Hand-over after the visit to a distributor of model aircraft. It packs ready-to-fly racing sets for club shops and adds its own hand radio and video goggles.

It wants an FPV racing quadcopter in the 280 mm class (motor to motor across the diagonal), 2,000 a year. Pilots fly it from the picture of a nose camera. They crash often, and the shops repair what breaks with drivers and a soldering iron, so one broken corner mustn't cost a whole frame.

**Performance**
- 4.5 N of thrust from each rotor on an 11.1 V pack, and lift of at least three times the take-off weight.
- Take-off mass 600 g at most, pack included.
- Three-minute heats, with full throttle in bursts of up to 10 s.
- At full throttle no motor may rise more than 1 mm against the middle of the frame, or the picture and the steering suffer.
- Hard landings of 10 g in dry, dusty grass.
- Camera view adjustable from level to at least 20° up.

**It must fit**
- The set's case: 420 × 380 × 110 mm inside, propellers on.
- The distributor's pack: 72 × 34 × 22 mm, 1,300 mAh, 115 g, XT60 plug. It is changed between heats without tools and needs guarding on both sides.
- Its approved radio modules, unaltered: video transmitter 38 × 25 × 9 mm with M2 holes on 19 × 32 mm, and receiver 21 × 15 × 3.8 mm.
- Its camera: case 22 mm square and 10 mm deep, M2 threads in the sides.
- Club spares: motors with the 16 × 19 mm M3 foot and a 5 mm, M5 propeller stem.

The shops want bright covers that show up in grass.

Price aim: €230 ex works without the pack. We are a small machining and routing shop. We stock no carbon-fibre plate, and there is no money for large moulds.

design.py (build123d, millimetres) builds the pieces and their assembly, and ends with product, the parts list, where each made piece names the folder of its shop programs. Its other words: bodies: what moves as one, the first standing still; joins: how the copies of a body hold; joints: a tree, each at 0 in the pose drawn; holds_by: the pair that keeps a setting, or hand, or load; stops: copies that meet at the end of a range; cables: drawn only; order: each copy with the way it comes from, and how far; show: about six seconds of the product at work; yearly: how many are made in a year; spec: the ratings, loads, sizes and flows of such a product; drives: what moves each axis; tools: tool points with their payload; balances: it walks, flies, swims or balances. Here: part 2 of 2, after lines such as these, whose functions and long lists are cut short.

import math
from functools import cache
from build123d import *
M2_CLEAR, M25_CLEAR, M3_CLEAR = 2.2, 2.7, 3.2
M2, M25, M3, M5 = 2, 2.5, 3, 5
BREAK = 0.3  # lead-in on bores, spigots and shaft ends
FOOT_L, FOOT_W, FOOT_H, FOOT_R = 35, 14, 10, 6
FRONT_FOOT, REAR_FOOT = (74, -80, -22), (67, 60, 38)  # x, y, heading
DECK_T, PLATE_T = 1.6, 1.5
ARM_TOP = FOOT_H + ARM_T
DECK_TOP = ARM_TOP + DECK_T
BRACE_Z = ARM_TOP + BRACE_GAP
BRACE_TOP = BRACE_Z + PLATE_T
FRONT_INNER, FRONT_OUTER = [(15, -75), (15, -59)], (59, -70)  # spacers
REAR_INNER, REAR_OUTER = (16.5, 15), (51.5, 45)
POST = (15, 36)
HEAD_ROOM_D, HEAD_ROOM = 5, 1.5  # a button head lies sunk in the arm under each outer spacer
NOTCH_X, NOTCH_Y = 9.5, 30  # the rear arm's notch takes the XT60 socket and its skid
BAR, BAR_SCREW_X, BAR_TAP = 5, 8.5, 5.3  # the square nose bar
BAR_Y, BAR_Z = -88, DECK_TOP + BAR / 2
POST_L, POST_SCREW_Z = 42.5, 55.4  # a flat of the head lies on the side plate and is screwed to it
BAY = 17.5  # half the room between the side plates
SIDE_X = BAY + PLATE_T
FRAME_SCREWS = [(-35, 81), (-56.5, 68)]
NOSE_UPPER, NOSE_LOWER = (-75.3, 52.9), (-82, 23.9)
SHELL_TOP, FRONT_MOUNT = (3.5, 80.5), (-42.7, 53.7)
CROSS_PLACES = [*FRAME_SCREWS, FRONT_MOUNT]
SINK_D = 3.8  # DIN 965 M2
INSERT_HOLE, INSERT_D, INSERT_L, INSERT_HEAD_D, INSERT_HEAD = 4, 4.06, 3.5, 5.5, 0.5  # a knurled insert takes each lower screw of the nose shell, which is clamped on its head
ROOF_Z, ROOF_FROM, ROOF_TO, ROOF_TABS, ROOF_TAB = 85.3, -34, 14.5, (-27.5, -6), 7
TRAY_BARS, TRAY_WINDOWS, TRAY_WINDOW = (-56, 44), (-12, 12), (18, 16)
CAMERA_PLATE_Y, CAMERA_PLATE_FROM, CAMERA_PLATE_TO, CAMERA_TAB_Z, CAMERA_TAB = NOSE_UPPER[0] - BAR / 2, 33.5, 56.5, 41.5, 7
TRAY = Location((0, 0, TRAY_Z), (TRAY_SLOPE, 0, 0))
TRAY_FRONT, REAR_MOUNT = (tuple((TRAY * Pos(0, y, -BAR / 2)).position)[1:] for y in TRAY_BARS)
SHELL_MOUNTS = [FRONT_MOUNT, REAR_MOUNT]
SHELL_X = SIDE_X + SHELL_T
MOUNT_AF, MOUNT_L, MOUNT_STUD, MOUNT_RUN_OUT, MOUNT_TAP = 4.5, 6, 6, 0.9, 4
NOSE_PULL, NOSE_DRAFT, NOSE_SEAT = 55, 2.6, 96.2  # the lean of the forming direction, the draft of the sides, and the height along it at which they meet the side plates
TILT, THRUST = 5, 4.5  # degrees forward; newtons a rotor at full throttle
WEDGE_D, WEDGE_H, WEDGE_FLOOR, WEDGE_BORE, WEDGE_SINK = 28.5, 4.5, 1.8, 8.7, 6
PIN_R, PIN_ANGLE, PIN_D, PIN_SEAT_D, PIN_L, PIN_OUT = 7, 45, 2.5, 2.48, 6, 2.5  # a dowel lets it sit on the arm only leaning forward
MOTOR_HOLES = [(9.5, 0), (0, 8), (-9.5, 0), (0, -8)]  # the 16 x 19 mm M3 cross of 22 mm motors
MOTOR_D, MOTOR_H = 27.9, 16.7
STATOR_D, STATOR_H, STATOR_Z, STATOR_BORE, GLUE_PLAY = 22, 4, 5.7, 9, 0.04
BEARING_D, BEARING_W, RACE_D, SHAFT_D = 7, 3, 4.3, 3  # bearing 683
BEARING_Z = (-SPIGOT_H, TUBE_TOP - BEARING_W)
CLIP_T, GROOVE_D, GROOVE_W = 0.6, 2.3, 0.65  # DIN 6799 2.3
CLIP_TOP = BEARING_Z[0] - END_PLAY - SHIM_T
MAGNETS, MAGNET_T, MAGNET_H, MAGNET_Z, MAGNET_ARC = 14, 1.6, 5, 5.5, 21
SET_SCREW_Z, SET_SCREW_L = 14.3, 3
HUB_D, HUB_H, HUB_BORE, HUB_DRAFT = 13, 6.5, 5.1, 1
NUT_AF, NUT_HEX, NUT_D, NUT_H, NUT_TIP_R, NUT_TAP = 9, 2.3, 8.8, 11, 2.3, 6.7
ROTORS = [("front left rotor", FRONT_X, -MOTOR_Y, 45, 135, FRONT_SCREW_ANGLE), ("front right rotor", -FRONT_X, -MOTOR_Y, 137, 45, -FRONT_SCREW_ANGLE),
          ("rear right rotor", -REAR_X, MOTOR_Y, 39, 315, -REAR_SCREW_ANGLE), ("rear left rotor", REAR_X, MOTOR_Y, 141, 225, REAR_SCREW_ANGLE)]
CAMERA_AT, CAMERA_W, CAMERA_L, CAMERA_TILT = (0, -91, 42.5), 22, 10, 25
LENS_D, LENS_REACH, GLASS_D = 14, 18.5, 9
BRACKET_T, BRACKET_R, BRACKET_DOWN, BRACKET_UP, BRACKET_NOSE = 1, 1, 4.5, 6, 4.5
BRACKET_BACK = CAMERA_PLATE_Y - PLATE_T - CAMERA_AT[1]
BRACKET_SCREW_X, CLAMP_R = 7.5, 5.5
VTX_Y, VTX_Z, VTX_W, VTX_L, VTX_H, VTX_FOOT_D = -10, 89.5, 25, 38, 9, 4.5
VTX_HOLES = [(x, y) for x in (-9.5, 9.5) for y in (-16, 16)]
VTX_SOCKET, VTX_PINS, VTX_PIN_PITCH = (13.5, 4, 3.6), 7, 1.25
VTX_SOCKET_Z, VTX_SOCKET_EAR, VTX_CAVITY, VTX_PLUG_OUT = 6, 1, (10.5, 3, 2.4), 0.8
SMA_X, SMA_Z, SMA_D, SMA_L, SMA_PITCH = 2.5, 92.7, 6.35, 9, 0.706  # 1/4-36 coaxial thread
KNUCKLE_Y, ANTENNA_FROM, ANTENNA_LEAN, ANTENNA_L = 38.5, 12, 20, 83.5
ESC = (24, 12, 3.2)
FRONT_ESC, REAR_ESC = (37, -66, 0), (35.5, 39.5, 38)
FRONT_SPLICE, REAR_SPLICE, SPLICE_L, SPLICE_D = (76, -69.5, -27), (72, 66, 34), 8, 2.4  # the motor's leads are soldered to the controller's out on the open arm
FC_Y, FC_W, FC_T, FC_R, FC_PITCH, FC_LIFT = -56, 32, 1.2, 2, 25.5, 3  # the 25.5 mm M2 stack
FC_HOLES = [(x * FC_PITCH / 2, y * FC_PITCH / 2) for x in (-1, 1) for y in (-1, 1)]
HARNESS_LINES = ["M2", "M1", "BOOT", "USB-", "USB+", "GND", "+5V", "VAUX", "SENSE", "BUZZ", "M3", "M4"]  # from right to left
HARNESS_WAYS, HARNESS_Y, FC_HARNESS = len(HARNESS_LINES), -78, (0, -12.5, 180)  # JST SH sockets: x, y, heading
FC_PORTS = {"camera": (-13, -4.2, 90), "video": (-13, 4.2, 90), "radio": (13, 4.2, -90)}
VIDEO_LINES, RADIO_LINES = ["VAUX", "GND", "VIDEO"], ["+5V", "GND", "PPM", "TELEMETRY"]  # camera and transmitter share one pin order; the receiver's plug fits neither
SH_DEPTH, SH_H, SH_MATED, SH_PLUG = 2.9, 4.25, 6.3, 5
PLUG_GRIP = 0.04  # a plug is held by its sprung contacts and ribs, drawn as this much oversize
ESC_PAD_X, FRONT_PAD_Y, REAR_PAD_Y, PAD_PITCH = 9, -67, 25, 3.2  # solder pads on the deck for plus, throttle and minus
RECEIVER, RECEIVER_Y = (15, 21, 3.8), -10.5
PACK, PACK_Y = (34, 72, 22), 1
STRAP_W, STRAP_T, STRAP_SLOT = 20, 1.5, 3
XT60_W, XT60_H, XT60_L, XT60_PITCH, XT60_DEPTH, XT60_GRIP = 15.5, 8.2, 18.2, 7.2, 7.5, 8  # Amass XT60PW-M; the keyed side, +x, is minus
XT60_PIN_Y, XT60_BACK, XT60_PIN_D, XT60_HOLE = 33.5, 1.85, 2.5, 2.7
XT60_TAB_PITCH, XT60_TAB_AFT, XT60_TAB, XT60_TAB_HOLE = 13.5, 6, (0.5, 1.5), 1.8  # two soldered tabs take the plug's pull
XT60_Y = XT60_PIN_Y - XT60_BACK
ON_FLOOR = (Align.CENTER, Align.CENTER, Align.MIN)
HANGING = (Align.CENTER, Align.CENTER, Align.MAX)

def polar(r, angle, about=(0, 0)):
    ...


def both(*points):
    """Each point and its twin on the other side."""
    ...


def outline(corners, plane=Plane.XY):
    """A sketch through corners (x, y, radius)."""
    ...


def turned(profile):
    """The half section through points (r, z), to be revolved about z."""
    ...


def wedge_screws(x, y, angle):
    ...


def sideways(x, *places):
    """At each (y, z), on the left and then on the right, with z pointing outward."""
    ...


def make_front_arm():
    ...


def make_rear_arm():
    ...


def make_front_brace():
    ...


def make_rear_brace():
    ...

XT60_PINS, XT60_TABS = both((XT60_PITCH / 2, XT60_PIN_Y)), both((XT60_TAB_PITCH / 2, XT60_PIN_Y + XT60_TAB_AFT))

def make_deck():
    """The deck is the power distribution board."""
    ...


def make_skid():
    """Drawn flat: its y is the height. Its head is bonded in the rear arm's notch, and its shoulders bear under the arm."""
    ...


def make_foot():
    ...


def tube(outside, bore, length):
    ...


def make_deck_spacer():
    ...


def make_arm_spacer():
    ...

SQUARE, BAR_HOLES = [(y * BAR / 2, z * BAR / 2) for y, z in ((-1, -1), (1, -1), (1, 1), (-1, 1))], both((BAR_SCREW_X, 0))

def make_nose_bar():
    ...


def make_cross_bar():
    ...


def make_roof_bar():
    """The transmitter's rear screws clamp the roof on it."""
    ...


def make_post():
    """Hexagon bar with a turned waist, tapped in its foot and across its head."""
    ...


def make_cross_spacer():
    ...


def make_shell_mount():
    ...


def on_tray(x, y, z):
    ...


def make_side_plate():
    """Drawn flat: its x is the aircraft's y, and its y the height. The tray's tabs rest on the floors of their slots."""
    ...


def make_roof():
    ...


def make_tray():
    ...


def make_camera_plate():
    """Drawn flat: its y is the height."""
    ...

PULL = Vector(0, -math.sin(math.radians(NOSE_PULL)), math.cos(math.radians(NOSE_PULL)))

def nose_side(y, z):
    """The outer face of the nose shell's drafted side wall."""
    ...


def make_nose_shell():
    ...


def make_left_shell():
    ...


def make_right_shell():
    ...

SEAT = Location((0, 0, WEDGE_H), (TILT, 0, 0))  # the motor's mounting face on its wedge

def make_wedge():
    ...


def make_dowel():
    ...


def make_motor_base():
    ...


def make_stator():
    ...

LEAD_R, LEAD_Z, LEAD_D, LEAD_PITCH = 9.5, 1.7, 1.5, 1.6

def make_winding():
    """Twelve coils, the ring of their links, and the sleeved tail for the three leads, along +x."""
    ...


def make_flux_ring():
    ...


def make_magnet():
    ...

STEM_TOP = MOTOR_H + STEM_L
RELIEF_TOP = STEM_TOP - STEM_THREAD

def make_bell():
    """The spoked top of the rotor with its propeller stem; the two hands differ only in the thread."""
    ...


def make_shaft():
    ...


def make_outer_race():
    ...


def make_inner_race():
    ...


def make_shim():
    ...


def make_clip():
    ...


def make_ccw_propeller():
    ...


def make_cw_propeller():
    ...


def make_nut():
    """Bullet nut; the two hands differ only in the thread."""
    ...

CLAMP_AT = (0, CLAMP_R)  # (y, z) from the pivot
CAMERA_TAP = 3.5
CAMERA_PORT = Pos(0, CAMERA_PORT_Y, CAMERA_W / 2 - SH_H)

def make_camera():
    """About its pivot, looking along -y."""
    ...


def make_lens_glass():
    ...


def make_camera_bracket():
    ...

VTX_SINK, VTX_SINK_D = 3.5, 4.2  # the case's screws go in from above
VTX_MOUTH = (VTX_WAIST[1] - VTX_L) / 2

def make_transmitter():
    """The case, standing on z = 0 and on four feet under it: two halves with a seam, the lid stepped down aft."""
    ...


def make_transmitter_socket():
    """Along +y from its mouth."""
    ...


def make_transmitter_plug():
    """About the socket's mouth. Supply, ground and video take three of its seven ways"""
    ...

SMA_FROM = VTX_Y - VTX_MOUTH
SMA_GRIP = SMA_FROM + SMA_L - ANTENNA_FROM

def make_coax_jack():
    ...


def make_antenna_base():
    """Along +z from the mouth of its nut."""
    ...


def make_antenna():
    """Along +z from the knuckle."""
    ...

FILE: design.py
# ================================================================ Electrics
def make_flight_controller():
    with BuildPart() as part:
        with BuildSketch():
            RectangleRounded(FC_W, FC_W, FC_R)
        extrude(amount=FC_T)
        with Locations(*FC_HOLES):
            Hole(M2_CLEAR / 2)
    return part.part


def make_board_spacer():
    return tube(4, M2_CLEAR, FC_LIFT)


def sleeved(size, edge):
    """A board or pack in its shrink sleeve."""
    with BuildPart() as part:
        Box(*size, align=ON_FLOOR)
        fillet(part.edges(), edge)
    return part.part


def make_signal_socket(ways):
    with BuildPart() as part:
        Box(ways + 2, SH_DEPTH, SH_H, align=ON_FLOOR)
        with Locations((0, 0, SH_MATED - SH_PLUG)):
            Box(ways + 1, SH_DEPTH - 0.9, SH_PLUG, align=ON_FLOOR, mode=Mode.SUBTRACT)
    return part.part


def make_signal_plug(ways):
    with BuildPart() as part:
        with Locations((0, 0, SH_MATED)):
            Box(ways + 1 + PLUG_GRIP, SH_DEPTH - 0.9 + PLUG_GRIP, SH_PLUG, align=HANGING)
        chamfer(part.edges().group_by(Axis.Z)[0], BREAK)
    return part.part


def make_strap():
    """The closed loop round the pack and under the tray, about the tray's underside."""
    length, height = PACK[1], PACK[2] + PLATE_T
    with BuildPart() as part:
        with BuildSketch(Plane.YZ):
            with Locations((0, height / 2)):
                RectangleRounded(length + 2 * STRAP_T, height + 2 * STRAP_T, 1 + STRAP_T)
                RectangleRounded(length, height, 1, mode=Mode.SUBTRACT)
        extrude(amount=STRAP_W / 2, both=True)
    return part.part


def xt60_section(inset):
    """The keyed XT60 outline, about its middle."""
    w, h, key = XT60_W / 2 - inset, XT60_H / 2 - inset, 2.4 - inset / 2
    return outline([(-w, -h, 0.4), (w - key, -h, 0), (w, key - h, 0), (w, h - key, 0), (w - key, h, 0), (-w, h, 0.4)], Plane.XZ)


def make_power_socket():
    """Along +y from its back; two pins and two tabs rise through the deck."""
    tip = XT60_H / 2 + DECK_T + 0.8
    with BuildPart() as part:
        extrude(xt60_section(0), XT60_L, dir=(0, 1, 0))
        extrude(Pos(0, XT60_L, 0) * xt60_section(0.8), XT60_DEPTH, dir=(0, -1, 0), mode=Mode.SUBTRACT)
        with Locations(*[(x, y - XT60_Y, 0) for x, y in XT60_PINS]):
            Cylinder(XT60_PIN_D / 2, tip, align=ON_FLOOR)
        with Locations(*[(x, y - XT60_Y, 0) for x, y in XT60_TABS]):
            Box(*XT60_TAB, tip, align=ON_FLOOR)
    return part.part


def make_power_plug():
    """Along +y from the socket's mouth."""
    with BuildPart() as part:
        extrude(xt60_section(0), XT60_GRIP, dir=(0, 1, 0))
        extrude(xt60_section(0.8 - PLUG_GRIP / 2), XT60_DEPTH - 0.3, dir=(0, -1, 0))
    return part.part


# ================================================================ Screws and nuts
def screw(d, length, head, socket, socket_at):
    """head: the half section of the head from its bearing face; socket: across flats, or 0 for a cross recess."""
    top = head[-1][1]
    with BuildPart() as part:
        revolve(turned([(0, -length), (0.38 * d, -length), (d / 2, 0.12 * d - length), *head, (0, top)]), Axis.Z)
        with BuildSketch(Plane.XY.offset(top)):
            if socket:
                RegularPolygon(socket / 2, 6, major_radius=False)
            else:
                with PolarLocations(0, 2, angular_range=180):
                    Rectangle(1.1 * d, 0.25 * d)
        extrude(amount=socket_at - top, mode=Mode.SUBTRACT)
    return part.part


def make_button_screw(d, length):
    r, k, socket = {M25: (2.35, 1.4, 1.5), M3: (2.85, 1.65, 2)}[d]
    return screw(d, length, [(d / 2, 0), (r, 0), (r, 0.15 * k), (0.91 * r, 0.4 * k), (0.7 * r, 0.75 * k), (0.45 * r, k)], socket, 0.3 * k)


def make_cap_screw(d, length):
    r, socket = {M2: (1.9, 1.5), M25: (2.25, 2)}[d]
    return screw(d, length, [(d / 2, 0), (r, 0), (r, 0.9 * d), (r - 0.1 * d, d)], socket, 0.45 * d)


def make_pan_screw(d, length):
    r, k = {M2: (2, 1.6), M25: (2.5, 2.1)}[d]
    return screw(d, length, [(d / 2, 0), (r, 0), (r, 0.45 * k), (0.85 * r, 0.78 * k), (0.6 * r, k)], 0, 0.4 * k)


def make_sunk_screw(d, length):
    return screw(d, length, [(d / 2, (d - SINK_D) / 2), (SINK_D / 2, 0)], 0, -0.6)


def make_set_screw(d, length):
    return screw(d, length, [(d / 2, 0)], 1.3, -1.2)


def make_lock_nut(d):
    af, height = {M2: (4, 1.6), M25: (5, 2)}[d]
    with BuildPart() as part:
        with BuildSketch():
            RegularPolygon(af / 2, 6, major_radius=False)
        extrude(amount=height)
        with Locations((0, 0, height)):
            Cone(0.47 * af, 0.4 * af, 0.3 * d, align=ON_FLOOR)
        Hole(d / 2)
    return part.part


def make_insert():
    with BuildPart() as part:
        Cylinder(INSERT_HEAD_D / 2, INSERT_HEAD, align=ON_FLOOR)
        Cylinder(INSERT_D / 2, INSERT_L, align=HANGING)
        chamfer(part.edges().sort_by(Axis.Z)[0], BREAK)
        Hole(M25 / 2)
    return part.part


def make_wave_washer():
    return tube(5, M2_CLEAR, WASHER_T)


def make_wedge_washer():
    return tube(6, M25_CLEAR, WASHER_T)


# ================================================================ Places
WASHER_T, SUNK_L = 0.5, 6
FLIP = Rot(180, 0, 0)
WEDGES = [Pos(x, y, ARM_TOP) for _, x, y, *_ in ROTORS]
MOTORS = [wedge * SEAT for wedge in WEDGES]
STATORS = [motor * Rot(0, 0, rotor[4]) for motor, rotor in zip(MOTORS, ROTORS)]
SPINS = [motor * Rot(0, 0, rotor[3]) for motor, rotor in zip(MOTORS, ROTORS)]
PROPS = [spin * Pos(0, 0, MOTOR_H) for spin in SPINS]
ESCS, SPLICES = ([Location((side * x, y, ARM_TOP), (0, 0, 90 - side * (90 - heading))) for side, (x, y, heading) in ((1, front), (-1, front), (-1, rear), (1, rear))]
                 for front, rear in ((FRONT_ESC, REAR_ESC), (FRONT_SPLICE, REAR_SPLICE)))
FC = TRAY * Pos(0, FC_Y, PLATE_T + FC_LIFT)
HARNESS_ENDS = [Pos(0, HARNESS_Y, DECK_TOP), FC * Pos(*FC_HARNESS[:2], FC_T)]
PORTS = [FC * Location((x, y, FC_T), (0, 0, heading)) for x, y, heading in FC_PORTS.values()]
VTX = Pos(0, VTX_Y, VTX_Z)
VTX_PORT = VTX * Pos(0, VTX_MOUTH, VTX_SOCKET_Z)
CAMERA_PLATE = Location((0, CAMERA_PLATE_Y, 0), (90, 0, 0))
CROSS_BARS = [*[TRAY * Pos(0, y, -BAR / 2) for y in TRAY_BARS], CAMERA_PLATE * Pos(0, NOSE_UPPER[1], -BAR / 2)]
XT60_Z = ARM_TOP - XT60_H / 2
INNER_SPACERS, OUTER_SPACERS = both(*FRONT_INNER, REAR_INNER), both(FRONT_OUTER, REAR_OUTER)


def nose_seat(place):
    """Where a screw's head meets the nose shell's drafted wall."""
    return nose_side(*place) + 2.5 * math.tan(math.radians(NOSE_DRAFT))


if __name__ == "__main__":
    deck_spacer, arm_spacer, cross_spacer, post, mount = make_deck_spacer(), make_arm_spacer(), make_cross_spacer(), make_post(), make_shell_mount()
    foot, rear_brace, side_plate, wedge, board_spacer = make_foot(), make_rear_brace(), make_side_plate(), make_wedge(), make_board_spacer()
    base, stator, winding, ring, magnet, bell, shaft = make_motor_base(), make_stator(), make_winding(), make_flux_ring(), make_magnet(), make_bell(), make_shaft()
    outer_race, inner_race, shim, clip, nut = make_outer_race(), make_inner_race(), make_shim(), make_clip(), make_nut()
    cw, ccw, esc, cross_bar, dowel = make_cw_propeller(), make_ccw_propeller(), sleeved(ESC, 1), make_cross_bar(), make_dowel()
    button_4, button_6, button_16, motor_screw = make_button_screw(M25, 4), make_button_screw(M25, 6), make_button_screw(M25, 16), make_button_screw(M3, 5)
    cap_6, cap_8, cap_10, pan_4, pan_6 = make_cap_screw(M25, 6), make_cap_screw(M25, 8), make_cap_screw(M25, 10), make_pan_screw(M25, 4), make_pan_screw(M25, 6)
    small_4, small_6, small_10, small_14 = make_pan_screw(M2, 4), make_pan_screw(M2, 6), make_cap_screw(M2, 10), make_cap_screw(M2, 14)
    sunk_screw, set_screw = make_sunk_screw(M2, SUNK_L), make_set_screw(M25, SET_SCREW_L)
    small_nut, lock_nut, insert, wedge_washer = make_lock_nut(M2), make_lock_nut(M25), make_insert(), make_wedge_washer()
    video_socket, video_plug = make_signal_socket(len(VIDEO_LINES)), make_signal_plug(len(VIDEO_LINES))
    camera = Pos(*CAMERA_AT)
    assembly = Compound(children=[
        Pos(0, 0, ARM_TOP) * make_deck(),  # Deck board-1
        Pos(0, 0, FOOT_H) * make_front_arm(),  # Front arm-1
        Pos(0, 0, FOOT_H) * make_rear_arm(),  # Rear arm-1
        Location((0, NOTCH_Y + PLATE_T, 0), (90, 0, 0)) * make_skid(),  # Skid-1
        Pos(0, 0, BRACE_Z) * make_front_brace(),  # Front brace-1
        Pos(0, 0, BRACE_Z) * rear_brace,  # Rear brace-1
        Location((0, 0, BRACE_TOP), (0, 180, 0)) * rear_brace,  # Rear brace-2
        *[Location((side * x, y, 0), (0, 0, side * heading)) * foot for x, y, heading in (FRONT_FOOT, REAR_FOOT) for side in (1, -1)],  # Foot
        *[Pos(x, y, DECK_TOP) * deck_spacer for x, y in INNER_SPACERS],  # Deck spacer
        *[Pos(x, y, BRACE_TOP) * button_16 for x, y in INNER_SPACERS],  # Deck bolt
        *[Pos(x, y, FOOT_H) * FLIP * lock_nut for x, y in INNER_SPACERS],  # Lock nut
        *[Pos(x, y, ARM_TOP) * arm_spacer for x, y in OUTER_SPACERS],  # Arm spacer
        *[Pos(x, y, BRACE_TOP) * button_4 for x, y in OUTER_SPACERS],  # Brace screw
        *[Pos(x, y, FOOT_H + HEAD_ROOM) * FLIP * button_6 for x, y in OUTER_SPACERS],  # Arm screw
        Pos(0, BAR_Y, BAR_Z) * make_nose_bar(),  # Nose bar-1
        *[Pos(x, y, ARM_TOP) * FLIP * cap_6 for x, y in both((BAR_SCREW_X, BAR_Y))],  # Bar screw
        *[Location((x, y, DECK_TOP), (0, 0, 90)) * post for x, y in both(POST)],  # Tail post
        *[Pos(x, y, FOOT_H) * FLIP * cap_10 for x, y in both(POST)],  # Post foot screw
        *[place * button_6 for place in sideways(SIDE_X, (POST[1], POST_SCREW_Z))],  # Post head screw
        *[Location(Plane.YZ.offset(x)) * side_plate for x in (BAY, -SIDE_X)],  # Side plate
        Pos(0, 0, ROOF_Z) * make_roof(),  # Roof-1
        TRAY * make_tray(),  # Tray-1
        CAMERA_PLATE * make_camera_plate(),  # Camera plate-1
        *[place * cross_bar for place in CROSS_BARS],  # Cross bar
        *[place * Pos(x, y, BAR / 2 + PLATE_T) * sunk_screw for place in CROSS_BARS for x, y in BAR_HOLES],  # Plate screw
        *[place * button_6 for place in sideways(SIDE_X, TRAY_FRONT)],  # Tray screw
        Pos(0, *SHELL_TOP) * make_roof_bar(),  # Roof bar-1
        *[Location((-BAY, y, z), (0, 90, 0)) * cross_spacer for y, z in CROSS_PLACES],  # Cross spacer
        *[place * cap_6 for place in sideways(SIDE_X, *FRAME_SCREWS, (BAR_Y, BAR_Z))],  # Frame screw
        *[place * mount for place in sideways(SIDE_X, *SHELL_MOUNTS)],  # Shell mount
        Location() * make_nose_shell(),  # Nose shell-1
        Location(Plane.YZ) * make_left_shell(),  # Left shell-1
        Location(Plane((0, 0, 0), x_dir=(0, -1, 0), z_dir=(-1, 0, 0))) * make_right_shell(),  # Right shell-1
        *[place * pan_4 for place in sideways(SHELL_X + MOUNT_L, *SHELL_MOUNTS)],  # Mount screw
        *[place * pan_6 for place in sideways(SHELL_X, SHELL_TOP) + sideways(nose_seat(NOSE_UPPER), NOSE_UPPER) + sideways(nose_seat(NOSE_LOWER), NOSE_LOWER)],  # Shell screw
        *[place * insert for place in sideways(SIDE_X, NOSE_LOWER)],  # Shell nut
        *[place * wedge for place in WEDGES],  # Motor wedge
        *[place * Pos(*polar(PIN_R, PIN_ANGLE), -PIN_OUT) * dowel for place in WEDGES],  # Wedge pin
        *[Pos(*at, z) * FLIP * wedge_washer for _, x, y, _, _, angle in ROTORS for at in wedge_screws(x, y, angle) for z in (FOOT_H, FOOT_H - WASHER_T)],  # Wedge washer
        *[Pos(*at, FOOT_H - 2 * WASHER_T) * FLIP * cap_8 for _, x, y, _, _, angle in ROTORS for at in wedge_screws(x, y, angle)],  # Wedge screw
        *[place * Pos(x, y, -WEDGE_FLOOR) * FLIP * motor_screw for place in MOTORS for x, y in MOTOR_HOLES],  # Motor screw
        *[place * base for place in MOTORS],  # Motor base
        *[place * stator for place in STATORS],  # Stator
        *[place * winding for place in STATORS],  # Winding
        *[place * Pos(0, 0, z) * outer_race for place in MOTORS for z in BEARING_Z],  # Outer race
        *[place * Pos(0, 0, z) * inner_race for place in SPINS for z in BEARING_Z],  # Inner race
        *[place * shaft for place in SPINS],  # Shaft
        *[place * Pos(0, 0, CLIP_TOP) * shim for place in SPINS],  # Shim
        *[place * Pos(0, 0, CLIP_TOP - CLIP_T) * clip for place in SPINS],  # Clip
        *[place * ring for place in SPINS],  # Flux ring
        *[place * Rot(0, 0, 360 * k / MAGNETS - MAGNET_ARC / 2) * magnet for place in SPINS for k in range(MAGNETS)],  # Magnet
        *[place * bell for place in SPINS[0::2]],  # Left-hand bell
        *[place * bell for place in SPINS[1::2]],  # Right-hand bell
        *[place * Location((SHAFT_D / 2 + SET_SCREW_L, 0, SET_SCREW_Z), (0, 90, 0)) * set_screw for place in SPINS],  # Set screw
        PROPS[0] * cw,  # Front CW propeller-1
        PROPS[1] * ccw,  # Front CCW propeller-1
        PROPS[2] * cw,  # Rear CW propeller-1
        PROPS[3] * ccw,  # Rear CCW propeller-1
        *[place * Pos(0, 0, HUB_H) * nut for place in PROPS[0::2]],  # Left-hand nut
        *[place * Pos(0, 0, HUB_H) * nut for place in PROPS[1::2]],  # Right-hand nut
        camera * make_camera(),  # Camera-1
        camera * make_lens_glass(),  # Lens glass-1
        camera * make_camera_bracket(),  # Camera bracket-1
        *[camera * place * make_wave_washer() for place in sideways(CAMERA_W / 2 + BRACKET_T, (0, 0), CLAMP_AT)],  # Camera washer
        *[camera * place * small_4 for place in sideways(CAMERA_W / 2 + BRACKET_T + WASHER_T, (0, 0), CLAMP_AT)],  # Camera screw
        *[camera * Location((x, BRACKET_BACK - BRACKET_T, 0), (90, 0, 0)) * small_6 for x in (BRACKET_SCREW_X, -BRACKET_SCREW_X)],  # Bracket screw
        *[camera * Location((x, BRACKET_BACK + PLATE_T, 0), (-90, 0, 0)) * small_nut for x in (BRACKET_SCREW_X, -BRACKET_SCREW_X)],  # Bracket nut
        VTX * make_transmitter(),  # Transmitter-1
        VTX_PORT * make_transmitter_socket(),  # Transmitter socket-1
        VTX_PORT * make_transmitter_plug(),  # Transmitter plug-1
        Location((SMA_X, SMA_FROM, SMA_Z), (-90, 0, 0)) * make_coax_jack(),  # Coax jack-1
        *[VTX * Pos(x, y, VTX_H - VTX_SINK) * small_14 for x, y in VTX_HOLES],  # Transmitter screw
        *[Pos(x, VTX_Y + y, ROOF_Z) * FLIP * small_nut for x, y in VTX_HOLES if y < 0],  # Transmitter nut
        Location((SMA_X, ANTENNA_FROM, SMA_Z), (-90, 0, 0)) * make_antenna_base(),  # Antenna base-1
        Location((SMA_X, KNUCKLE_Y, SMA_Z), (-ANTENNA_LEAN, 0, 0)) * make_antenna(),  # Antenna-1
        FC * make_flight_controller(),  # Flight controller-1
        *[FC * Pos(x, y, -FC_LIFT) * board_spacer for x, y in FC_HOLES],  # Board spacer
        *[FC * Pos(x, y, FC_T) * small_10 for x, y in FC_HOLES],  # Board screw
        *[FC * Pos(x, y, -FC_LIFT - PLATE_T) * FLIP * small_nut for x, y in FC_HOLES],  # Board nut
        *[place * make_signal_socket(HARNESS_WAYS) for place in HARNESS_ENDS],  # Harness socket
        *[place * make_signal_plug(HARNESS_WAYS) for place in HARNESS_ENDS],  # Harness plug
        *[place * video_socket for place in PORTS[:2]],  # Port socket
        *[place * video_plug for place in (*PORTS[:2], camera * CAMERA_PORT)],  # Port plug
        PORTS[2] * make_signal_socket(len(RADIO_LINES)),  # Radio socket-1
        PORTS[2] * make_signal_plug(len(RADIO_LINES)),  # Radio plug-1
        *[place * esc for place in ESCS],  # Speed controller
        Pos(0, RECEIVER_Y, ROOF_Z - RECEIVER[2]) * sleeved(RECEIVER, 0.8),  # Receiver-1
        TRAY * Pos(0, PACK_Y, PLATE_T) * sleeved(PACK, 2),  # Battery-1
        TRAY * Pos(0, PACK_Y, 0) * make_strap(),  # Battery strap-1
        Pos(0, XT60_Y, XT60_Z) * make_power_socket(),  # Power socket-1
        Pos(0, XT60_Y + XT60_L, XT60_Z) * make_power_plug(),  # Battery plug-1
    ])


# ================================================================ Product
def n(name, *numbers):
    return [f"{name}-{k}" for k in numbers]


def every(name, count):
    return n(name, *range(1, count + 1))


def of_rotor(k, name, each=1):
    """The copies of a piece that belong to rotor k, counted from 0."""
    return n(name, *range(k * each + 1, (k + 1) * each + 1))


def handed(k, name):
    return f"{('Left', 'Right')[k % 2]}-hand {name}-{k // 2 + 1}"


def way(place, direction=(0, 0, 1)):
    return [round(v, 5) for v in (place * Pos(*direction)).position - place.position]


def point(place, x=0, y=0, z=0):
    return [round(v, 3) for v in (place * Pos(x, y, z)).position]


def thread(male, d, start, end, **more):
    pitch = {M2: 0.4, M25: 0.45, M3: 0.5, M5: 0.8, SMA_D: SMA_PITCH}[d]
    return {"male": male, "d": d, "pitch": pitch, "from": list(start), "to": list(end), **more}


def made(folder, material, finish, *threads):
    return {"folder": folder, "material": material, "finish": finish, **({"threads": list(threads)} if threads else {})}


def laminate(folder):
    return made(folder, "phenolic laminate", "#2a2a2c plastic")


def steel(size, finish="blackened steel"):
    return {"bought": size, "finish": finish}


def unit(name, finish, material, grams, *threads):
    return {"bought": name, "finish": finish, "material": material, "grams": grams, **({"threads": list(threads)} if threads else {})}


ALUMINIUM, HARD_ALUMINIUM, RED, BLACK = "aluminium 6061-T6", "aluminium 7075-T6", "#f5182d plastic", "black plastic"
BLACK_ANODISED, IVORY = "#1b1b1d anodised aluminium", "#efe3cc plastic"
MOTOR = "frameless outrunner motor 2204, 1550 KV, 11.1 V 12 A, wound stator and 14 magnets"
CAMERA = "FPV camera 22 x 22 with M12 lens and M2 brass inserts, 5 to 17 V 0.8 W"
TRANSMITTER = "video transmitter 5.8 GHz 200 mW, 7 to 24 V 2 W, in a metal case"
ANTENNA = "dipole antenna 5.8 GHz with friction hinge, RP-SMA"
BATTERY = "lithium polymer battery 3S 11.1 V 1300 mAh 45C with balance lead and XT60 plug"
PROPELLERS = n("Front CW propeller", 1) + n("Front CCW propeller", 1) + n("Rear CW propeller", 1) + n("Rear CCW propeller", 1)
# The thread list has no hand: the left-hand bells and nuts, under the clockwise propellers, are cut M5 LH
STEM = thread(True, M5, (0, 0, RELIEF_TOP), (0, 0, STEM_TOP))
NUT_THREAD = thread(False, M5, (0, 0, 0), (0, 0, NUT_TAP))
UP, DOWN, LEFT, RIGHT, AFT, FORE = [0, 0, 1], [0, 0, -1], [1, 0, 0], [-1, 0, 0], [0, 1, 0], [0, -1, 0]
ROTOR_UP, ROTOR_DOWN = way(SEAT), way(SEAT, DOWN)
TRAY_UP, TRAY_DOWN, TRAY_AFT = way(TRAY), way(TRAY, DOWN), way(TRAY, AFT)

PIECES = {
    "Deck board": made("deck_board", "FR4", BLACK),
    "Front arm": laminate("front_arm"), "Rear arm": laminate("rear_arm"), "Front brace": laminate("front_brace"), "Rear brace": laminate("rear_brace"),
    "Side plate": laminate("side_plate"), "Roof": laminate("roof"), "Tray": laminate("tray"), "Skid": laminate("skid"), "Camera plate": laminate("camera_plate"),
    "Foot": made("foot", "foam", "black foam"),
    "Deck spacer": made("deck_spacer", ALUMINIUM, "aluminium"),
    "Arm spacer": made("arm_spacer", HARD_ALUMINIUM, "aluminium"),
    "Cross spacer": made("cross_spacer", ALUMINIUM, "aluminium"),
    "Tail post": made("tail_post", ALUMINIUM, "aluminium"),
    "Nose bar": made("nose_bar", ALUMINIUM, "aluminium"), "Cross bar": made("cross_bar", ALUMINIUM, "aluminium"), "Roof bar": made("roof_bar", ALUMINIUM, "aluminium"),
    "Shell mount": made("shell_mount", ALUMINIUM, BLACK_ANODISED, thread(True, M25, (0, 0, -MOUNT_RUN_OUT), (0, 0, -MOUNT_STUD))),
    "Nose shell": made("nose_shell", "PC", RED), "Left shell": made("left_shell", "PC", RED), "Right shell": made("right_shell", "PC", RED),
    "Motor wedge": made("motor_wedge", ALUMINIUM, "#8fb4e6 anodised aluminium"),
    "Motor base": made("motor_base", ALUMINIUM, "aluminium"),
    "Flux ring": made("flux_ring", "free-cutting steel 11SMnPb30", "nickel"),
    "Left-hand bell": made("left_hand_bell", HARD_ALUMINIUM, "aluminium", STEM), "Right-hand bell": made("right_hand_bell", HARD_ALUMINIUM, "aluminium", STEM),
    "Shaft": made("shaft", "stainless steel 420", "stainless steel"),
    "Left-hand nut": made("left_hand_nut", ALUMINIUM, BLACK_ANODISED, NUT_THREAD), "Right-hand nut": made("right_hand_nut", ALUMINIUM, "aluminium", NUT_THREAD),
    "Front CW propeller": made("cw_propeller", "PA6", "#ff3324 plastic"), "Rear CW propeller": made("cw_propeller", "PA6", BLACK),
    "Front CCW propeller": made("ccw_propeller", "PA6", "#ff3324 plastic"), "Rear CCW propeller": made("ccw_propeller", "PA6", BLACK),
    "Camera bracket": made("camera_bracket", "aluminium 5052-H32", BLACK_ANODISED),
    "Flight controller": made("flight_controller", "FR4", BLACK),
    # Stator, winding and magnets are bought as one set; the magnets are bonded with their poles alternating, and each rotor is then balanced with epoxy putty.
    "Stator": unit(MOTOR, "steel", "steel", 4.5), "Winding": unit(MOTOR, "copper", "copper", 4), "Magnet": unit(MOTOR, "nickel", "neodymium", 0.27),
    "Outer race": {"bought": "BEARING 683"}, "Inner race": {"bought": "BEARING 683"}, "Clip": {"bought": "DIN6799 2.3"},
    "Shim": unit("shim washer 3.1 x 4.5 x 0.2", "brass", "brass", 0.014),
    "Camera": unit(CAMERA, BLACK, "ABS", 10.5, *[thread(False, M2, (side * CAMERA_W / 2, y, z), (side * (CAMERA_W / 2 - CAMERA_TAP), y, z)) for side in (1, -1) for y, z in ((0, 0), CLAMP_AT)]),
    "Lens glass": unit(CAMERA, "#1c1426 plastic", "glass", 0.1),
    "Transmitter": unit(TRANSMITTER, BLACK_ANODISED, "aluminium", 17),
    "Transmitter socket": unit(TRANSMITTER, IVORY, "PA6", 0.2), "Transmitter plug": unit("1.25 mm plug Molex 51021-0700, 1 A", IVORY, "PA6", 0.1),
    "Coax jack": unit(TRANSMITTER, "brass", "brass", 1.8, thread(True, SMA_D, (0, 0, 0), (0, 0, SMA_L))),
    "Antenna base": unit(ANTENNA, BLACK, "ABS", 4.5, thread(False, SMA_D, (0, 0, 0), (0, 0, SMA_GRIP))),
    "Antenna": unit(ANTENNA, "#303032 plastic", "ABS", 4.5),
    "Speed controller": unit("brushless speed controller 12 A, 17 A peak, 2S to 4S, in shrink sleeve", BLACK, "FR4", 6),
    "Receiver": unit("radio receiver 2.4 GHz, 6 channels, PPM, with telemetry, 5 V 0.3 W", BLACK, "FR4", 3),
    "Battery": unit(BATTERY, "#34363b plastic", "lithium polymer", 111), "Battery plug": unit("XT60 plug, female, 60 A peak", "#f2b200 plastic", "PA6", 4),
    "Power socket": unit("XT60PW-M socket, 60 A peak", "#f2b200 plastic", "PA6", 4),
    "Harness socket": unit("JST SH socket BM12B-SRSS-TB, 1 A", IVORY, "PA6", 0.2), "Harness plug": unit("JST SH plug SHR-12V-S, 1 A", IVORY, "PA6", 0.15),
    "Port socket": unit("JST SH socket BM03B-SRSS-TB, 1 A", IVORY, "PA6", 0.06), "Port plug": unit("JST SH plug SHR-03V-S, 1 A", IVORY, "PA6", 0.05),
    "Radio socket": unit("JST SH socket BM04B-SRSS-TB, 1 A", IVORY, "PA6", 0.08), "Radio plug": unit("JST SH plug SHR-04V-S, 1 A", IVORY, "PA6", 0.06),
    "Battery strap": unit("hook-and-loop strap 20 x 250", "black fabric", "fabric", 2.5),
    "Board spacer": unit("nylon spacer 4 x 2.2 x 3", BLACK, "PA6", 0.03),
    # Lock nuts have a nylon insert, and each screw stands a pitch or more out of one as sold (2.8 high in M2, 3.5 in M2.5).
    # Screws in tapped metal take medium thread locker, but none that touches a polycarbonate shell.
    "Deck bolt": steel("ISO7380 M2.5x16"), "Lock nut": steel("ISO10511 M2.5"), "Brace screw": steel("ISO7380 M2.5x4"), "Arm screw": steel("ISO7380 M2.5x6"),
    "Bar screw": steel("ISO4762 M2.5x6"), "Post foot screw": steel("ISO4762 M2.5x10"), "Post head screw": steel("ISO7380 M2.5x6"), "Frame screw": steel("ISO4762 M2.5x6"),
    "Tray screw": steel("ISO7380 M2.5x6"),
    "Plate screw": unit(f"countersunk screw DIN 965 M2x{SUNK_L}", "blackened steel", "steel", 0.16, thread(True, M2, (0, 0, (M2 - SINK_D) / 2), (0, 0, -SUNK_L))),
    "Mount screw": steel("ISO7045 M2.5x4"), "Shell screw": steel("ISO7045 M2.5x6"),
    "Shell nut": unit("knurled press-in insert M2.5 x 4 with head", "blackened steel", "steel", 0.24, thread(False, M25, (0, 0, INSERT_HEAD), (0, 0, -INSERT_L))),
    "Wedge washer": unit("plain washer 2.7 x 6 x 0.5", "blackened steel", "steel", 0.09),
    "Wedge screw": steel("ISO4762 M2.5x8"), "Wedge pin": steel("ISO2338 2.5x6", "steel"), "Motor screw": steel("ISO7380 M3x5"), "Set screw": steel("ISO4026 M2.5x3"),
    "Camera screw": steel("ISO7045 M2x4"), "Camera washer": steel("DIN137 M2"),
    "Bracket screw": steel("ISO7045 M2x6"), "Bracket nut": steel("ISO10511 M2"), "Transmitter screw": steel("ISO4762 M2x14"),
    "Transmitter nut": steel("ISO10511 M2"),
    "Board screw": steel("ISO4762 M2x10"), "Board nut": steel("ISO10511 M2"),
}


def rotor_copies(k):
    return [handed(k, "bell"), handed(k, "nut"), PROPELLERS[k], *of_rotor(k, "Magnet", MAGNETS), *of_rotor(k, "Inner race", 2),
            *[copy for name in ("Flux ring", "Shaft", "Set screw", "Shim", "Clip") for copy in of_rotor(k, name)]]

def motor_joins(k):
    base, stator, ring, shaft = (of_rotor(k, name)[0] for name in ("Motor base", "Stator", "Flux ring", "Shaft"))
    # The shaft is ground h6: in the inner rings it is a transition fit, up to 0.008 tight, and goes in under the press.
    return [[stator, base, "glue"], [handed(k, "bell"), ring, "glue"], [shaft, handed(k, "bell"), "press"], [f"Clip-{k + 1}", shaft, "snap"],
            [f"Wedge pin-{k + 1}", f"Motor wedge-{k + 1}", "press"],
            *[[race, base, "press"] for race in of_rotor(k, "Outer race", 2)], *[[race, shaft, "press"] for race in of_rotor(k, "Inner race", 2)],
            *[[magnet, ring, "glue"] for magnet in of_rotor(k, "Magnet", MAGNETS)]]


def put(copies, direction=None, travel=20, **more):
    return {"put": [copies] if isinstance(copies, str) else copies, **({"from": direction, "travel": travel} if direction else {}), **more}


def pair(name, left, travel=12):
    """A left copy and the right one after it, each from its own side."""
    return [put(n(name, *left), LEFT, travel), put(n(name, *[k + 1 for k in left]), RIGHT, travel)]


def motor_steps(k):
    one, races = lambda name: of_rotor(k, name), list(zip(of_rotor(k, "Outer race", 2), of_rotor(k, "Inner race", 2)))
    rotor = [put(one("Flux ring")), put(handed(k, "bell"), ROTOR_UP, 8), put(of_rotor(k, "Magnet", MAGNETS), ROTOR_DOWN, 10), put(one("Shaft"), ROTOR_DOWN, 14),
             put(one("Set screw"), way(SPINS[k], LEFT), 14)]
    # No press force passes through the balls. The base is held by its M3 holes, and a tube through the empty lower seat backs the upper inner ring as the shaft goes in.
    # The lower bearing follows, under a flat sleeve that bears on both its rings, with the bell's stem on the anvil.
    motor = [put(one("Motor base")), put(list(races[1]), ROTOR_UP, 6), put(one("Stator") + one("Winding"), ROTOR_UP, 12), put(f"@rotor {k + 1}", ROTOR_UP, 20),
             put(list(races[0]), ROTOR_DOWN, 6), put(one("Shim"), ROTOR_DOWN, 5), put(one("Clip"), way(SPINS[k], RIGHT), 16),
             put(f"@wedge {k + 1}", ROTOR_DOWN, 8), put(of_rotor(k, "Motor screw", 4), ROTOR_DOWN, 10)]
    wedge = [put(one("Motor wedge")), put(one("Wedge pin"), DOWN, 6)]
    return [{"group": f"rotor {k + 1}", "steps": rotor}, {"group": f"wedge {k + 1}", "steps": wedge}, {"group": f"motor {k + 1}", "steps": motor}]


def arm_steps(name, first):
    """An arm with its two drives, whose phase leads are soldered while it lies open on the bench."""
    tips = (first, first + 1)
    return [put(f"{name}-1"), put(n("Arm spacer", *tips), UP), put(n("Arm screw", *tips), DOWN), put(n("Speed controller", *tips), UP),
            *[step for k in tips for step in (put(f"@motor {k}", UP), *[put(of_rotor(k - 1, "Wedge washer", 4)[layer::2], DOWN) for layer in (0, 1)], put(of_rotor(k - 1, "Wedge screw", 2), DOWN))]]


def side_steps(k, inside, outside):
    return [put(f"Side plate-{k}"), put(f"Shell nut-{k}", outside), put(f"Tail post-{k}", inside), put(f"Post head screw-{k}", outside)]


ORDER = [
    *[group for k in range(4) for group in motor_steps(k)],
    {"group": "front arm", "steps": arm_steps("Front arm", 1)},
    {"group": "rear arm", "steps": [*arm_steps("Rear arm", 3), put("Skid-1", DOWN)]},
    {"group": "controller", "steps": [put("Flight controller-1"), put(["Harness socket-2", *every("Port socket", 2), "Radio socket-1"], TRAY_UP)]},
    {"group": "tray", "steps": [put("Tray-1"), put(n("Cross bar", 1, 2), TRAY_DOWN), put(every("Plate screw", 4), TRAY_UP), put(every("Board spacer", 4), TRAY_UP),
                                put("@controller", TRAY_UP), put(every("Board screw", 4), TRAY_UP), put(every("Board nut", 4), TRAY_DOWN),
                                put(["Harness plug-2", *every("Port plug", 2)], TRAY_UP)]},
    {"group": "roof", "steps": [put("Roof-1"), put("Roof bar-1", DOWN), put(["Transmitter-1", "Transmitter socket-1", "Coax jack-1"], UP), put(every("Transmitter screw", 4), UP),
                                put(every("Transmitter nut", 2), DOWN), put("Receiver-1", DOWN)]},
    {"group": "camera", "steps": [put("Camera plate-1"), put("Cross bar-3", AFT), put(n("Plate screw", 5, 6), FORE), put("Camera bracket-1", FORE),
                                  put(every("Bracket screw", 2), FORE), put(every("Bracket nut", 2), AFT),
                                  put(["Camera-1", "Lens glass-1"], FORE), *pair("Camera washer", (1, 3)), *pair("Camera screw", (1, 3))]},
    {"group": "left side", "steps": side_steps(1, RIGHT, LEFT)},
    # The body is built up on its right side plate; the leads are plugged in while its left side is open.
    {"group": "body", "steps": [*side_steps(2, LEFT, RIGHT), put(every("Cross spacer", 3), LEFT, 40), put([*n("Frame screw", 2, 4), "Shell mount-2"], RIGHT),
                                put("@tray", LEFT, 40), put(["Tray screw-2", "Shell mount-4"], RIGHT), put("@roof", LEFT, 40), put("@camera", LEFT, 40),
                                put("Radio plug-1", TRAY_UP, 8), put("Port plug-3", UP), put("Transmitter plug-1", FORE),
                                put("@left side", LEFT), put([*n("Frame screw", 1, 3), "Tray screw-1", *n("Shell mount", 1, 3)], LEFT)]},
    put("Deck board-1"), put("Power socket-1", DOWN), put("Harness socket-1", UP), put("Nose bar-1", UP), put(every("Bar screw", 2), DOWN),
    # The speed controllers are soldered to the deck before the braces cover its pads.
    put("@front arm", DOWN, 50), put("@rear arm", DOWN, 50), put(every("Deck spacer", 6), UP),
    put(["Front brace-1", *every("Rear brace", 2)], UP), put(every("Deck bolt", 6), UP), put(every("Lock nut", 6), DOWN), put(every("Brace screw", 4), UP),
    # The harness is 100 long: it is plugged in with the body held above, and then lies in a loop under the tray.
    put("Harness plug-1", UP), put("@body", UP, 50), put(every("Post foot screw", 2), DOWN), *pair("Frame screw", (5,)), put(every("Foot", 4), DOWN),
    # The strap is threaded while the nose is open, and stays in its slots: to change the pack it is only slackened at the tail.
    put("Battery-1", TRAY_AFT, 110), put("Battery strap-1", in_place="threaded"),
    put("Nose shell-1", list(PULL), 45), *pair("Shell screw", (3, 5)),
    put("Left shell-1", LEFT), put("Right shell-1", RIGHT), *pair("Shell screw", (1,)), *pair("Mount screw", (1, 3)),
    put(["Antenna base-1", "Antenna-1"], AFT), put(PROPELLERS, ROTOR_UP), put([handed(k, "nut") for k in range(4)], ROTOR_UP), put("Battery plug-1", AFT),
]


def cable(d, colour, *stations, start="frame"):
    """A wire or lead through stations (point, direction); the first lies on the body named by start."""
    return {"d": d, "finish": f"{colour} rubber", "through": [["frame" if k else start, list(at), list(heading)] for k, (at, heading) in enumerate(stations)]}


def drive_cables(k):
    """Three phase leads from motor k, each by a sleeved solder joint to its speed controller, and that one's supply and throttle wires to the deck."""
    side, front, esc, reach = math.copysign(1, ROTORS[k][1]), ROTORS[k][2] < 0, ESCS[k], ESC[0] / 2
    inward, cables = way(esc, RIGHT), []
    for lane in (-LEAD_PITCH, 0, LEAD_PITCH):
        across, along = side * 2 - lane, way(SPLICES[k], RIGHT)
        outer, inner = ((point(SPLICES[k], x, -lane * (SPLICE_D + 0.1) / LEAD_PITCH, SPLICE_D / 2 + 0.1), along) for x in (SPLICE_L / 2, -SPLICE_L / 2))
        cables += [cable(LEAD_D, "black", *[(point(STATORS[k], r, lane, LEAD_Z), way(STATORS[k], LEFT)) for r in (LEAD_R, MOTOR_D / 2 + 2)], outer),
                   cable(SPLICE_D, "black", outer, inner),
                   cable(LEAD_D, "black", inner, *[(point(esc, reach + run, across, ESC[2] / 2), inward) for run in (8, 0)])]
    for lane, d, colour in ((-1, 1.8, "red"), (0, 1, "black"), (1, 1.8, "black")):
        y, z = (FRONT_PAD_Y if front else REAR_PAD_Y) + lane * PAD_PITCH, DECK_TOP + d / 2
        over_edge = [((side * 20, y, z + 0.1), (-side, 0, 0))] if front else []
        cables.append(cable(d, colour, (point(esc, -reach, side * (lane * PAD_PITCH - front), z - ARM_TOP - 0.3 * front + 0.1), inward), *over_edge,
                            ((side * ESC_PAD_X, y, z), (-side, 0, 0))))
    return cables


def plug_top(place, x=0):
    return point(place, x, 0, SH_MATED)


def lanes(ways, pitch=1):
    return [(k - (ways - 1) / 2) * pitch for k in range(ways)]


WIRE_D, WIRE_BEND = 0.8, 2.4  # 30 AWG signal wire and its tightest bend
WIRE_COLOURS = {"VAUX": "red", "+5V": "red", "VIDEO": "yellow"}
# The harness's service loop: y, z and heading from aft toward up, from the deck to the flight controller
HARNESS_LOOP = [(-75.5, 24.4, 0), (-56, 23.8, 0), (-43, 26.3, 15), (-41.2, 29.4, 105), (-44.3, 31.2, 195), (-55, 28.6, 185), (-70, 28.4, 180), (-74.2, 33, 90),
                (-74.2, 42.2, 100), (-72.4, 45.3, 15)]


def transmitter_wire(line, lane):
    """From the flight controller up through the roof's notch, and round into the plug on the transmitter's front."""
    x, y, z = point(VTX_PORT, lane * VTX_PIN_PITCH, -VTX_PLUG_OUT)
    return cable(WIRE_D, WIRE_COLOURS.get(line, "black"), (plug_top(PORTS[1], lane), TRAY_UP), ((x - 10, lane - 52, 61), (0.4, 0.5, 1)), ((x - 3, -41, 72.5), (0.5, 1, 0.4)),
                 ((x, y - WIRE_BEND, 81), UP), ((x, y - WIRE_BEND, z - WIRE_BEND), UP), ((x, y, z), AFT))


# Rails
#   Pack, 11.1 V, 48 A peak: battery, 14 AWG leads, XT60 plug (the only isolator), a 60 A fuse and 440 uF on the deck, the deck's planes, which keep 1.9 from every screw hole.
#     A racing pack has no protection chip: the flight controller measures it by the harness, and warns of a low pack by the deck's buzzer and the radio's telemetry.
#   Each motor: 12 A speed controller (17 A peak), 20 AWG silicone wire from the deck's pads, three thin-walled 20 AWG phase leads. It senses the rotor by back EMF: no encoder, no brake.
#   Video, 11.1 V, 0.3 A: a 1 A fuse that feeds nothing else and a 100 uH, 44 uF filter on the deck, harness, flight controller, then a plugged three-core lead each to camera and transmitter.
#   5 V, 0.35 A: step-down converter on the deck, fed from the pack by a fuse of its own; buzzer, harness, flight controller, and a four-core lead on to the receiver. On the bench USB feeds it through a diode.
#   3.3 V, 0.06 A: regulator on the flight controller, for its processor and its gyro and accelerometer.
#   Throttle: four lines from the processor by the harness and the deck to the speed controllers: M1 rear right, M2 front right, M3 rear left, M4 front left. Disarming or loss of radio stops them.
#   Set-up and firmware: USB socket and boot button on the deck, by the harness to the processor. The board's lean against the rotors, TRAY_SLOPE - TILT, is preset there.
CABLES = [
    *[lead for k in range(4) for lead in drive_cables(k)],
    *[cable(3.2, colour, (on_tray(side * 13, PACK_Y + PACK[1] / 2, 12), TRAY_AFT), ((side * 10, 49, 72.5), (0, 1, -0.1)), ((side * 6, 62, 59.5), DOWN),
            ((side * XT60_PITCH / 2, 70, 22.5), DOWN), ((side * XT60_PITCH / 2, XT60_Y + XT60_L + XT60_GRIP, XT60_Z), FORE)) for side, colour in ((-1, "red"), (1, "black"))],
    *[cable(WIRE_D, WIRE_COLOURS.get(line, "black"), (plug_top(HARNESS_ENDS[0], x), UP), *[((x, y, z), (0, *polar(1, heading))) for y, z, heading in HARNESS_LOOP],
            (plug_top(HARNESS_ENDS[1], x), TRAY_DOWN)) for line, x in zip(HARNESS_LINES, lanes(HARNESS_WAYS))],
    cable(1.4, "black", (plug_top(Pos(*CAMERA_AT) * CAMERA_PORT), UP), ((-5, -80, 64), (-0.4, 1, 0)), ((-12, -65, 56), (0, 0.4, -1)), (plug_top(PORTS[0]), TRAY_DOWN), start="camera"),
    *[transmitter_wire(line, lane) for line, lane in zip(VIDEO_LINES, lanes(len(VIDEO_LINES)))],
    cable(1.4, "black", (plug_top(PORTS[2]), TRAY_UP), ((11, -51, 61.5), (0, 0.5, 1)), ((6, -35, 75.5), (-0.2, 1, 0.7)), ((4, RECEIVER_Y - RECEIVER[1] / 2, ROOF_Z - RECEIVER[2] / 2), AFT)),
]

product = {
    "name": "FPV racing quadcopter, 280 mm",
    "yearly": 2000,
    "pieces": PIECES,
    "bodies": {"frame": ["Deck board-1"], **{ROTORS[k][0]: rotor_copies(k) for k in range(4)},
               "camera": ["Camera-1", "Lens glass-1", *every("Camera screw", 4), *every("Camera washer", 4), "Port plug-3"], "antenna": ["Antenna-1"]},
    "joins": [*[join for k in range(4) for join in motor_joins(k)],
              *[[f"Foot-{k}", arm, "glue"] for k, arm in ((1, "Front arm-1"), (2, "Front arm-1"), (3, "Rear arm-1"), (4, "Rear arm-1"))],
              *[[f"Speed controller-{k}", arm, "glue"] for k, arm in ((1, "Front arm-1"), (2, "Front arm-1"), (3, "Rear arm-1"), (4, "Rear arm-1"))],
              ["Receiver-1", "Roof-1", "glue"], ["Lens glass-1", "Camera-1", "glue"], ["Power socket-1", "Deck board-1", "solder"],
              ["Skid-1", "Rear arm-1", "glue"], *[[f"Shell nut-{k}", f"Side plate-{k}", "press"] for k in (1, 2)],
              *[[socket, board, "solder"] for socket, board in zip(every("Harness socket", 2) + every("Port socket", 2) + ["Radio socket-1"], ["Deck board-1"] + 4 * ["Flight controller-1"])],
              ["Battery plug-1", "Power socket-1", "press"], ["Port plug-3", "Camera-1", "press"],
              *[[f"{name} plug-{k}", f"{name} socket-{k}", "press"] for name, count in (("Harness", 2), ("Port", 2), ("Radio", 1), ("Transmitter", 1)) for k in range(1, count + 1)],
              ["Battery strap-1", "Battery-1", "tie"], ["Battery strap-1", "Tray-1", "tie"]],
    "joints": [*[{"name": ROTORS[k][0], "type": "hinge", "on": "frame", "moves": ROTORS[k][0], "at": point(MOTORS[k], z=STATOR_Z), "axis": ROTOR_UP} for k in range(4)],
               {"name": "camera tilt", "type": "hinge", "on": "frame", "moves": "camera", "at": list(CAMERA_AT), "axis": RIGHT, "range": [0, CAMERA_TILT],
                "holds_by": ["Camera washer-3", "Camera bracket-1"]},
               {"name": "antenna hinge", "type": "hinge", "on": "frame", "moves": "antenna", "at": [SMA_X, KNUCKLE_Y, SMA_Z], "axis": LEFT,
                "range": [ANTENNA_LEAN - 90, ANTENNA_LEAN], "holds_by": ["Antenna base-1", "Antenna-1"]}],
    "stops": [{"joint": "camera tilt", "at": at, "between": ["Camera screw-3", "Camera bracket-1"]} for at in (0, CAMERA_TILT)],
    # 6.2 mN m an ampere: 8.5 A rated and 12 A peak. On three cells a rotor reaches 14,300 rpm at 9 A and lifts 4.5 N; it hovers at 7,600 rpm.
    "drives": [{"joint": ROTORS[k][0], "by": [f"Stator-{k + 1}", of_rotor(k, "Magnet", MAGNETS)[0]], "rated": 0.05, "peak": 0.07, "speed": 86000, "brake": False} for k in range(4)],
    # The camera is the only load: the aircraft has no payload mount.
    "tools": [{"on": "Camera-1", "at": [0, CAMERA_AT[1] - LENS_REACH, CAMERA_AT[2]], "payload_kg": 0}],
    "balances": True,
    "cables": CABLES,
    "order": ORDER,
    "show": [{"move": {"camera tilt": CAMERA_TILT, "antenna hinge": -35}, "seconds": 1.2},
             {"move": {ROTORS[k][0]: (-1, 1)[k % 2] * 360 for k in range(4)}, "seconds": 1.3},
             {"move": {ROTORS[k][0]: (-1, 1)[k % 2] * 2880 for k in range(4)}, "seconds": 2.8, "steady": True},
             {"move": {"camera tilt": 0, "antenna hinge": 0, **{ROTORS[k][0]: (-1, 1)[k % 2] * 3240 for k in range(4)}}, "seconds": 1.2}],
    "spec": {"grams": 530, "volts": 11.1, "loads": [{"on": f"Motor wedge-{k + 1}", "newtons": THRUST, "way": ROTOR_UP, "at": point(MOTORS[k])} for k in range(4)]},
}
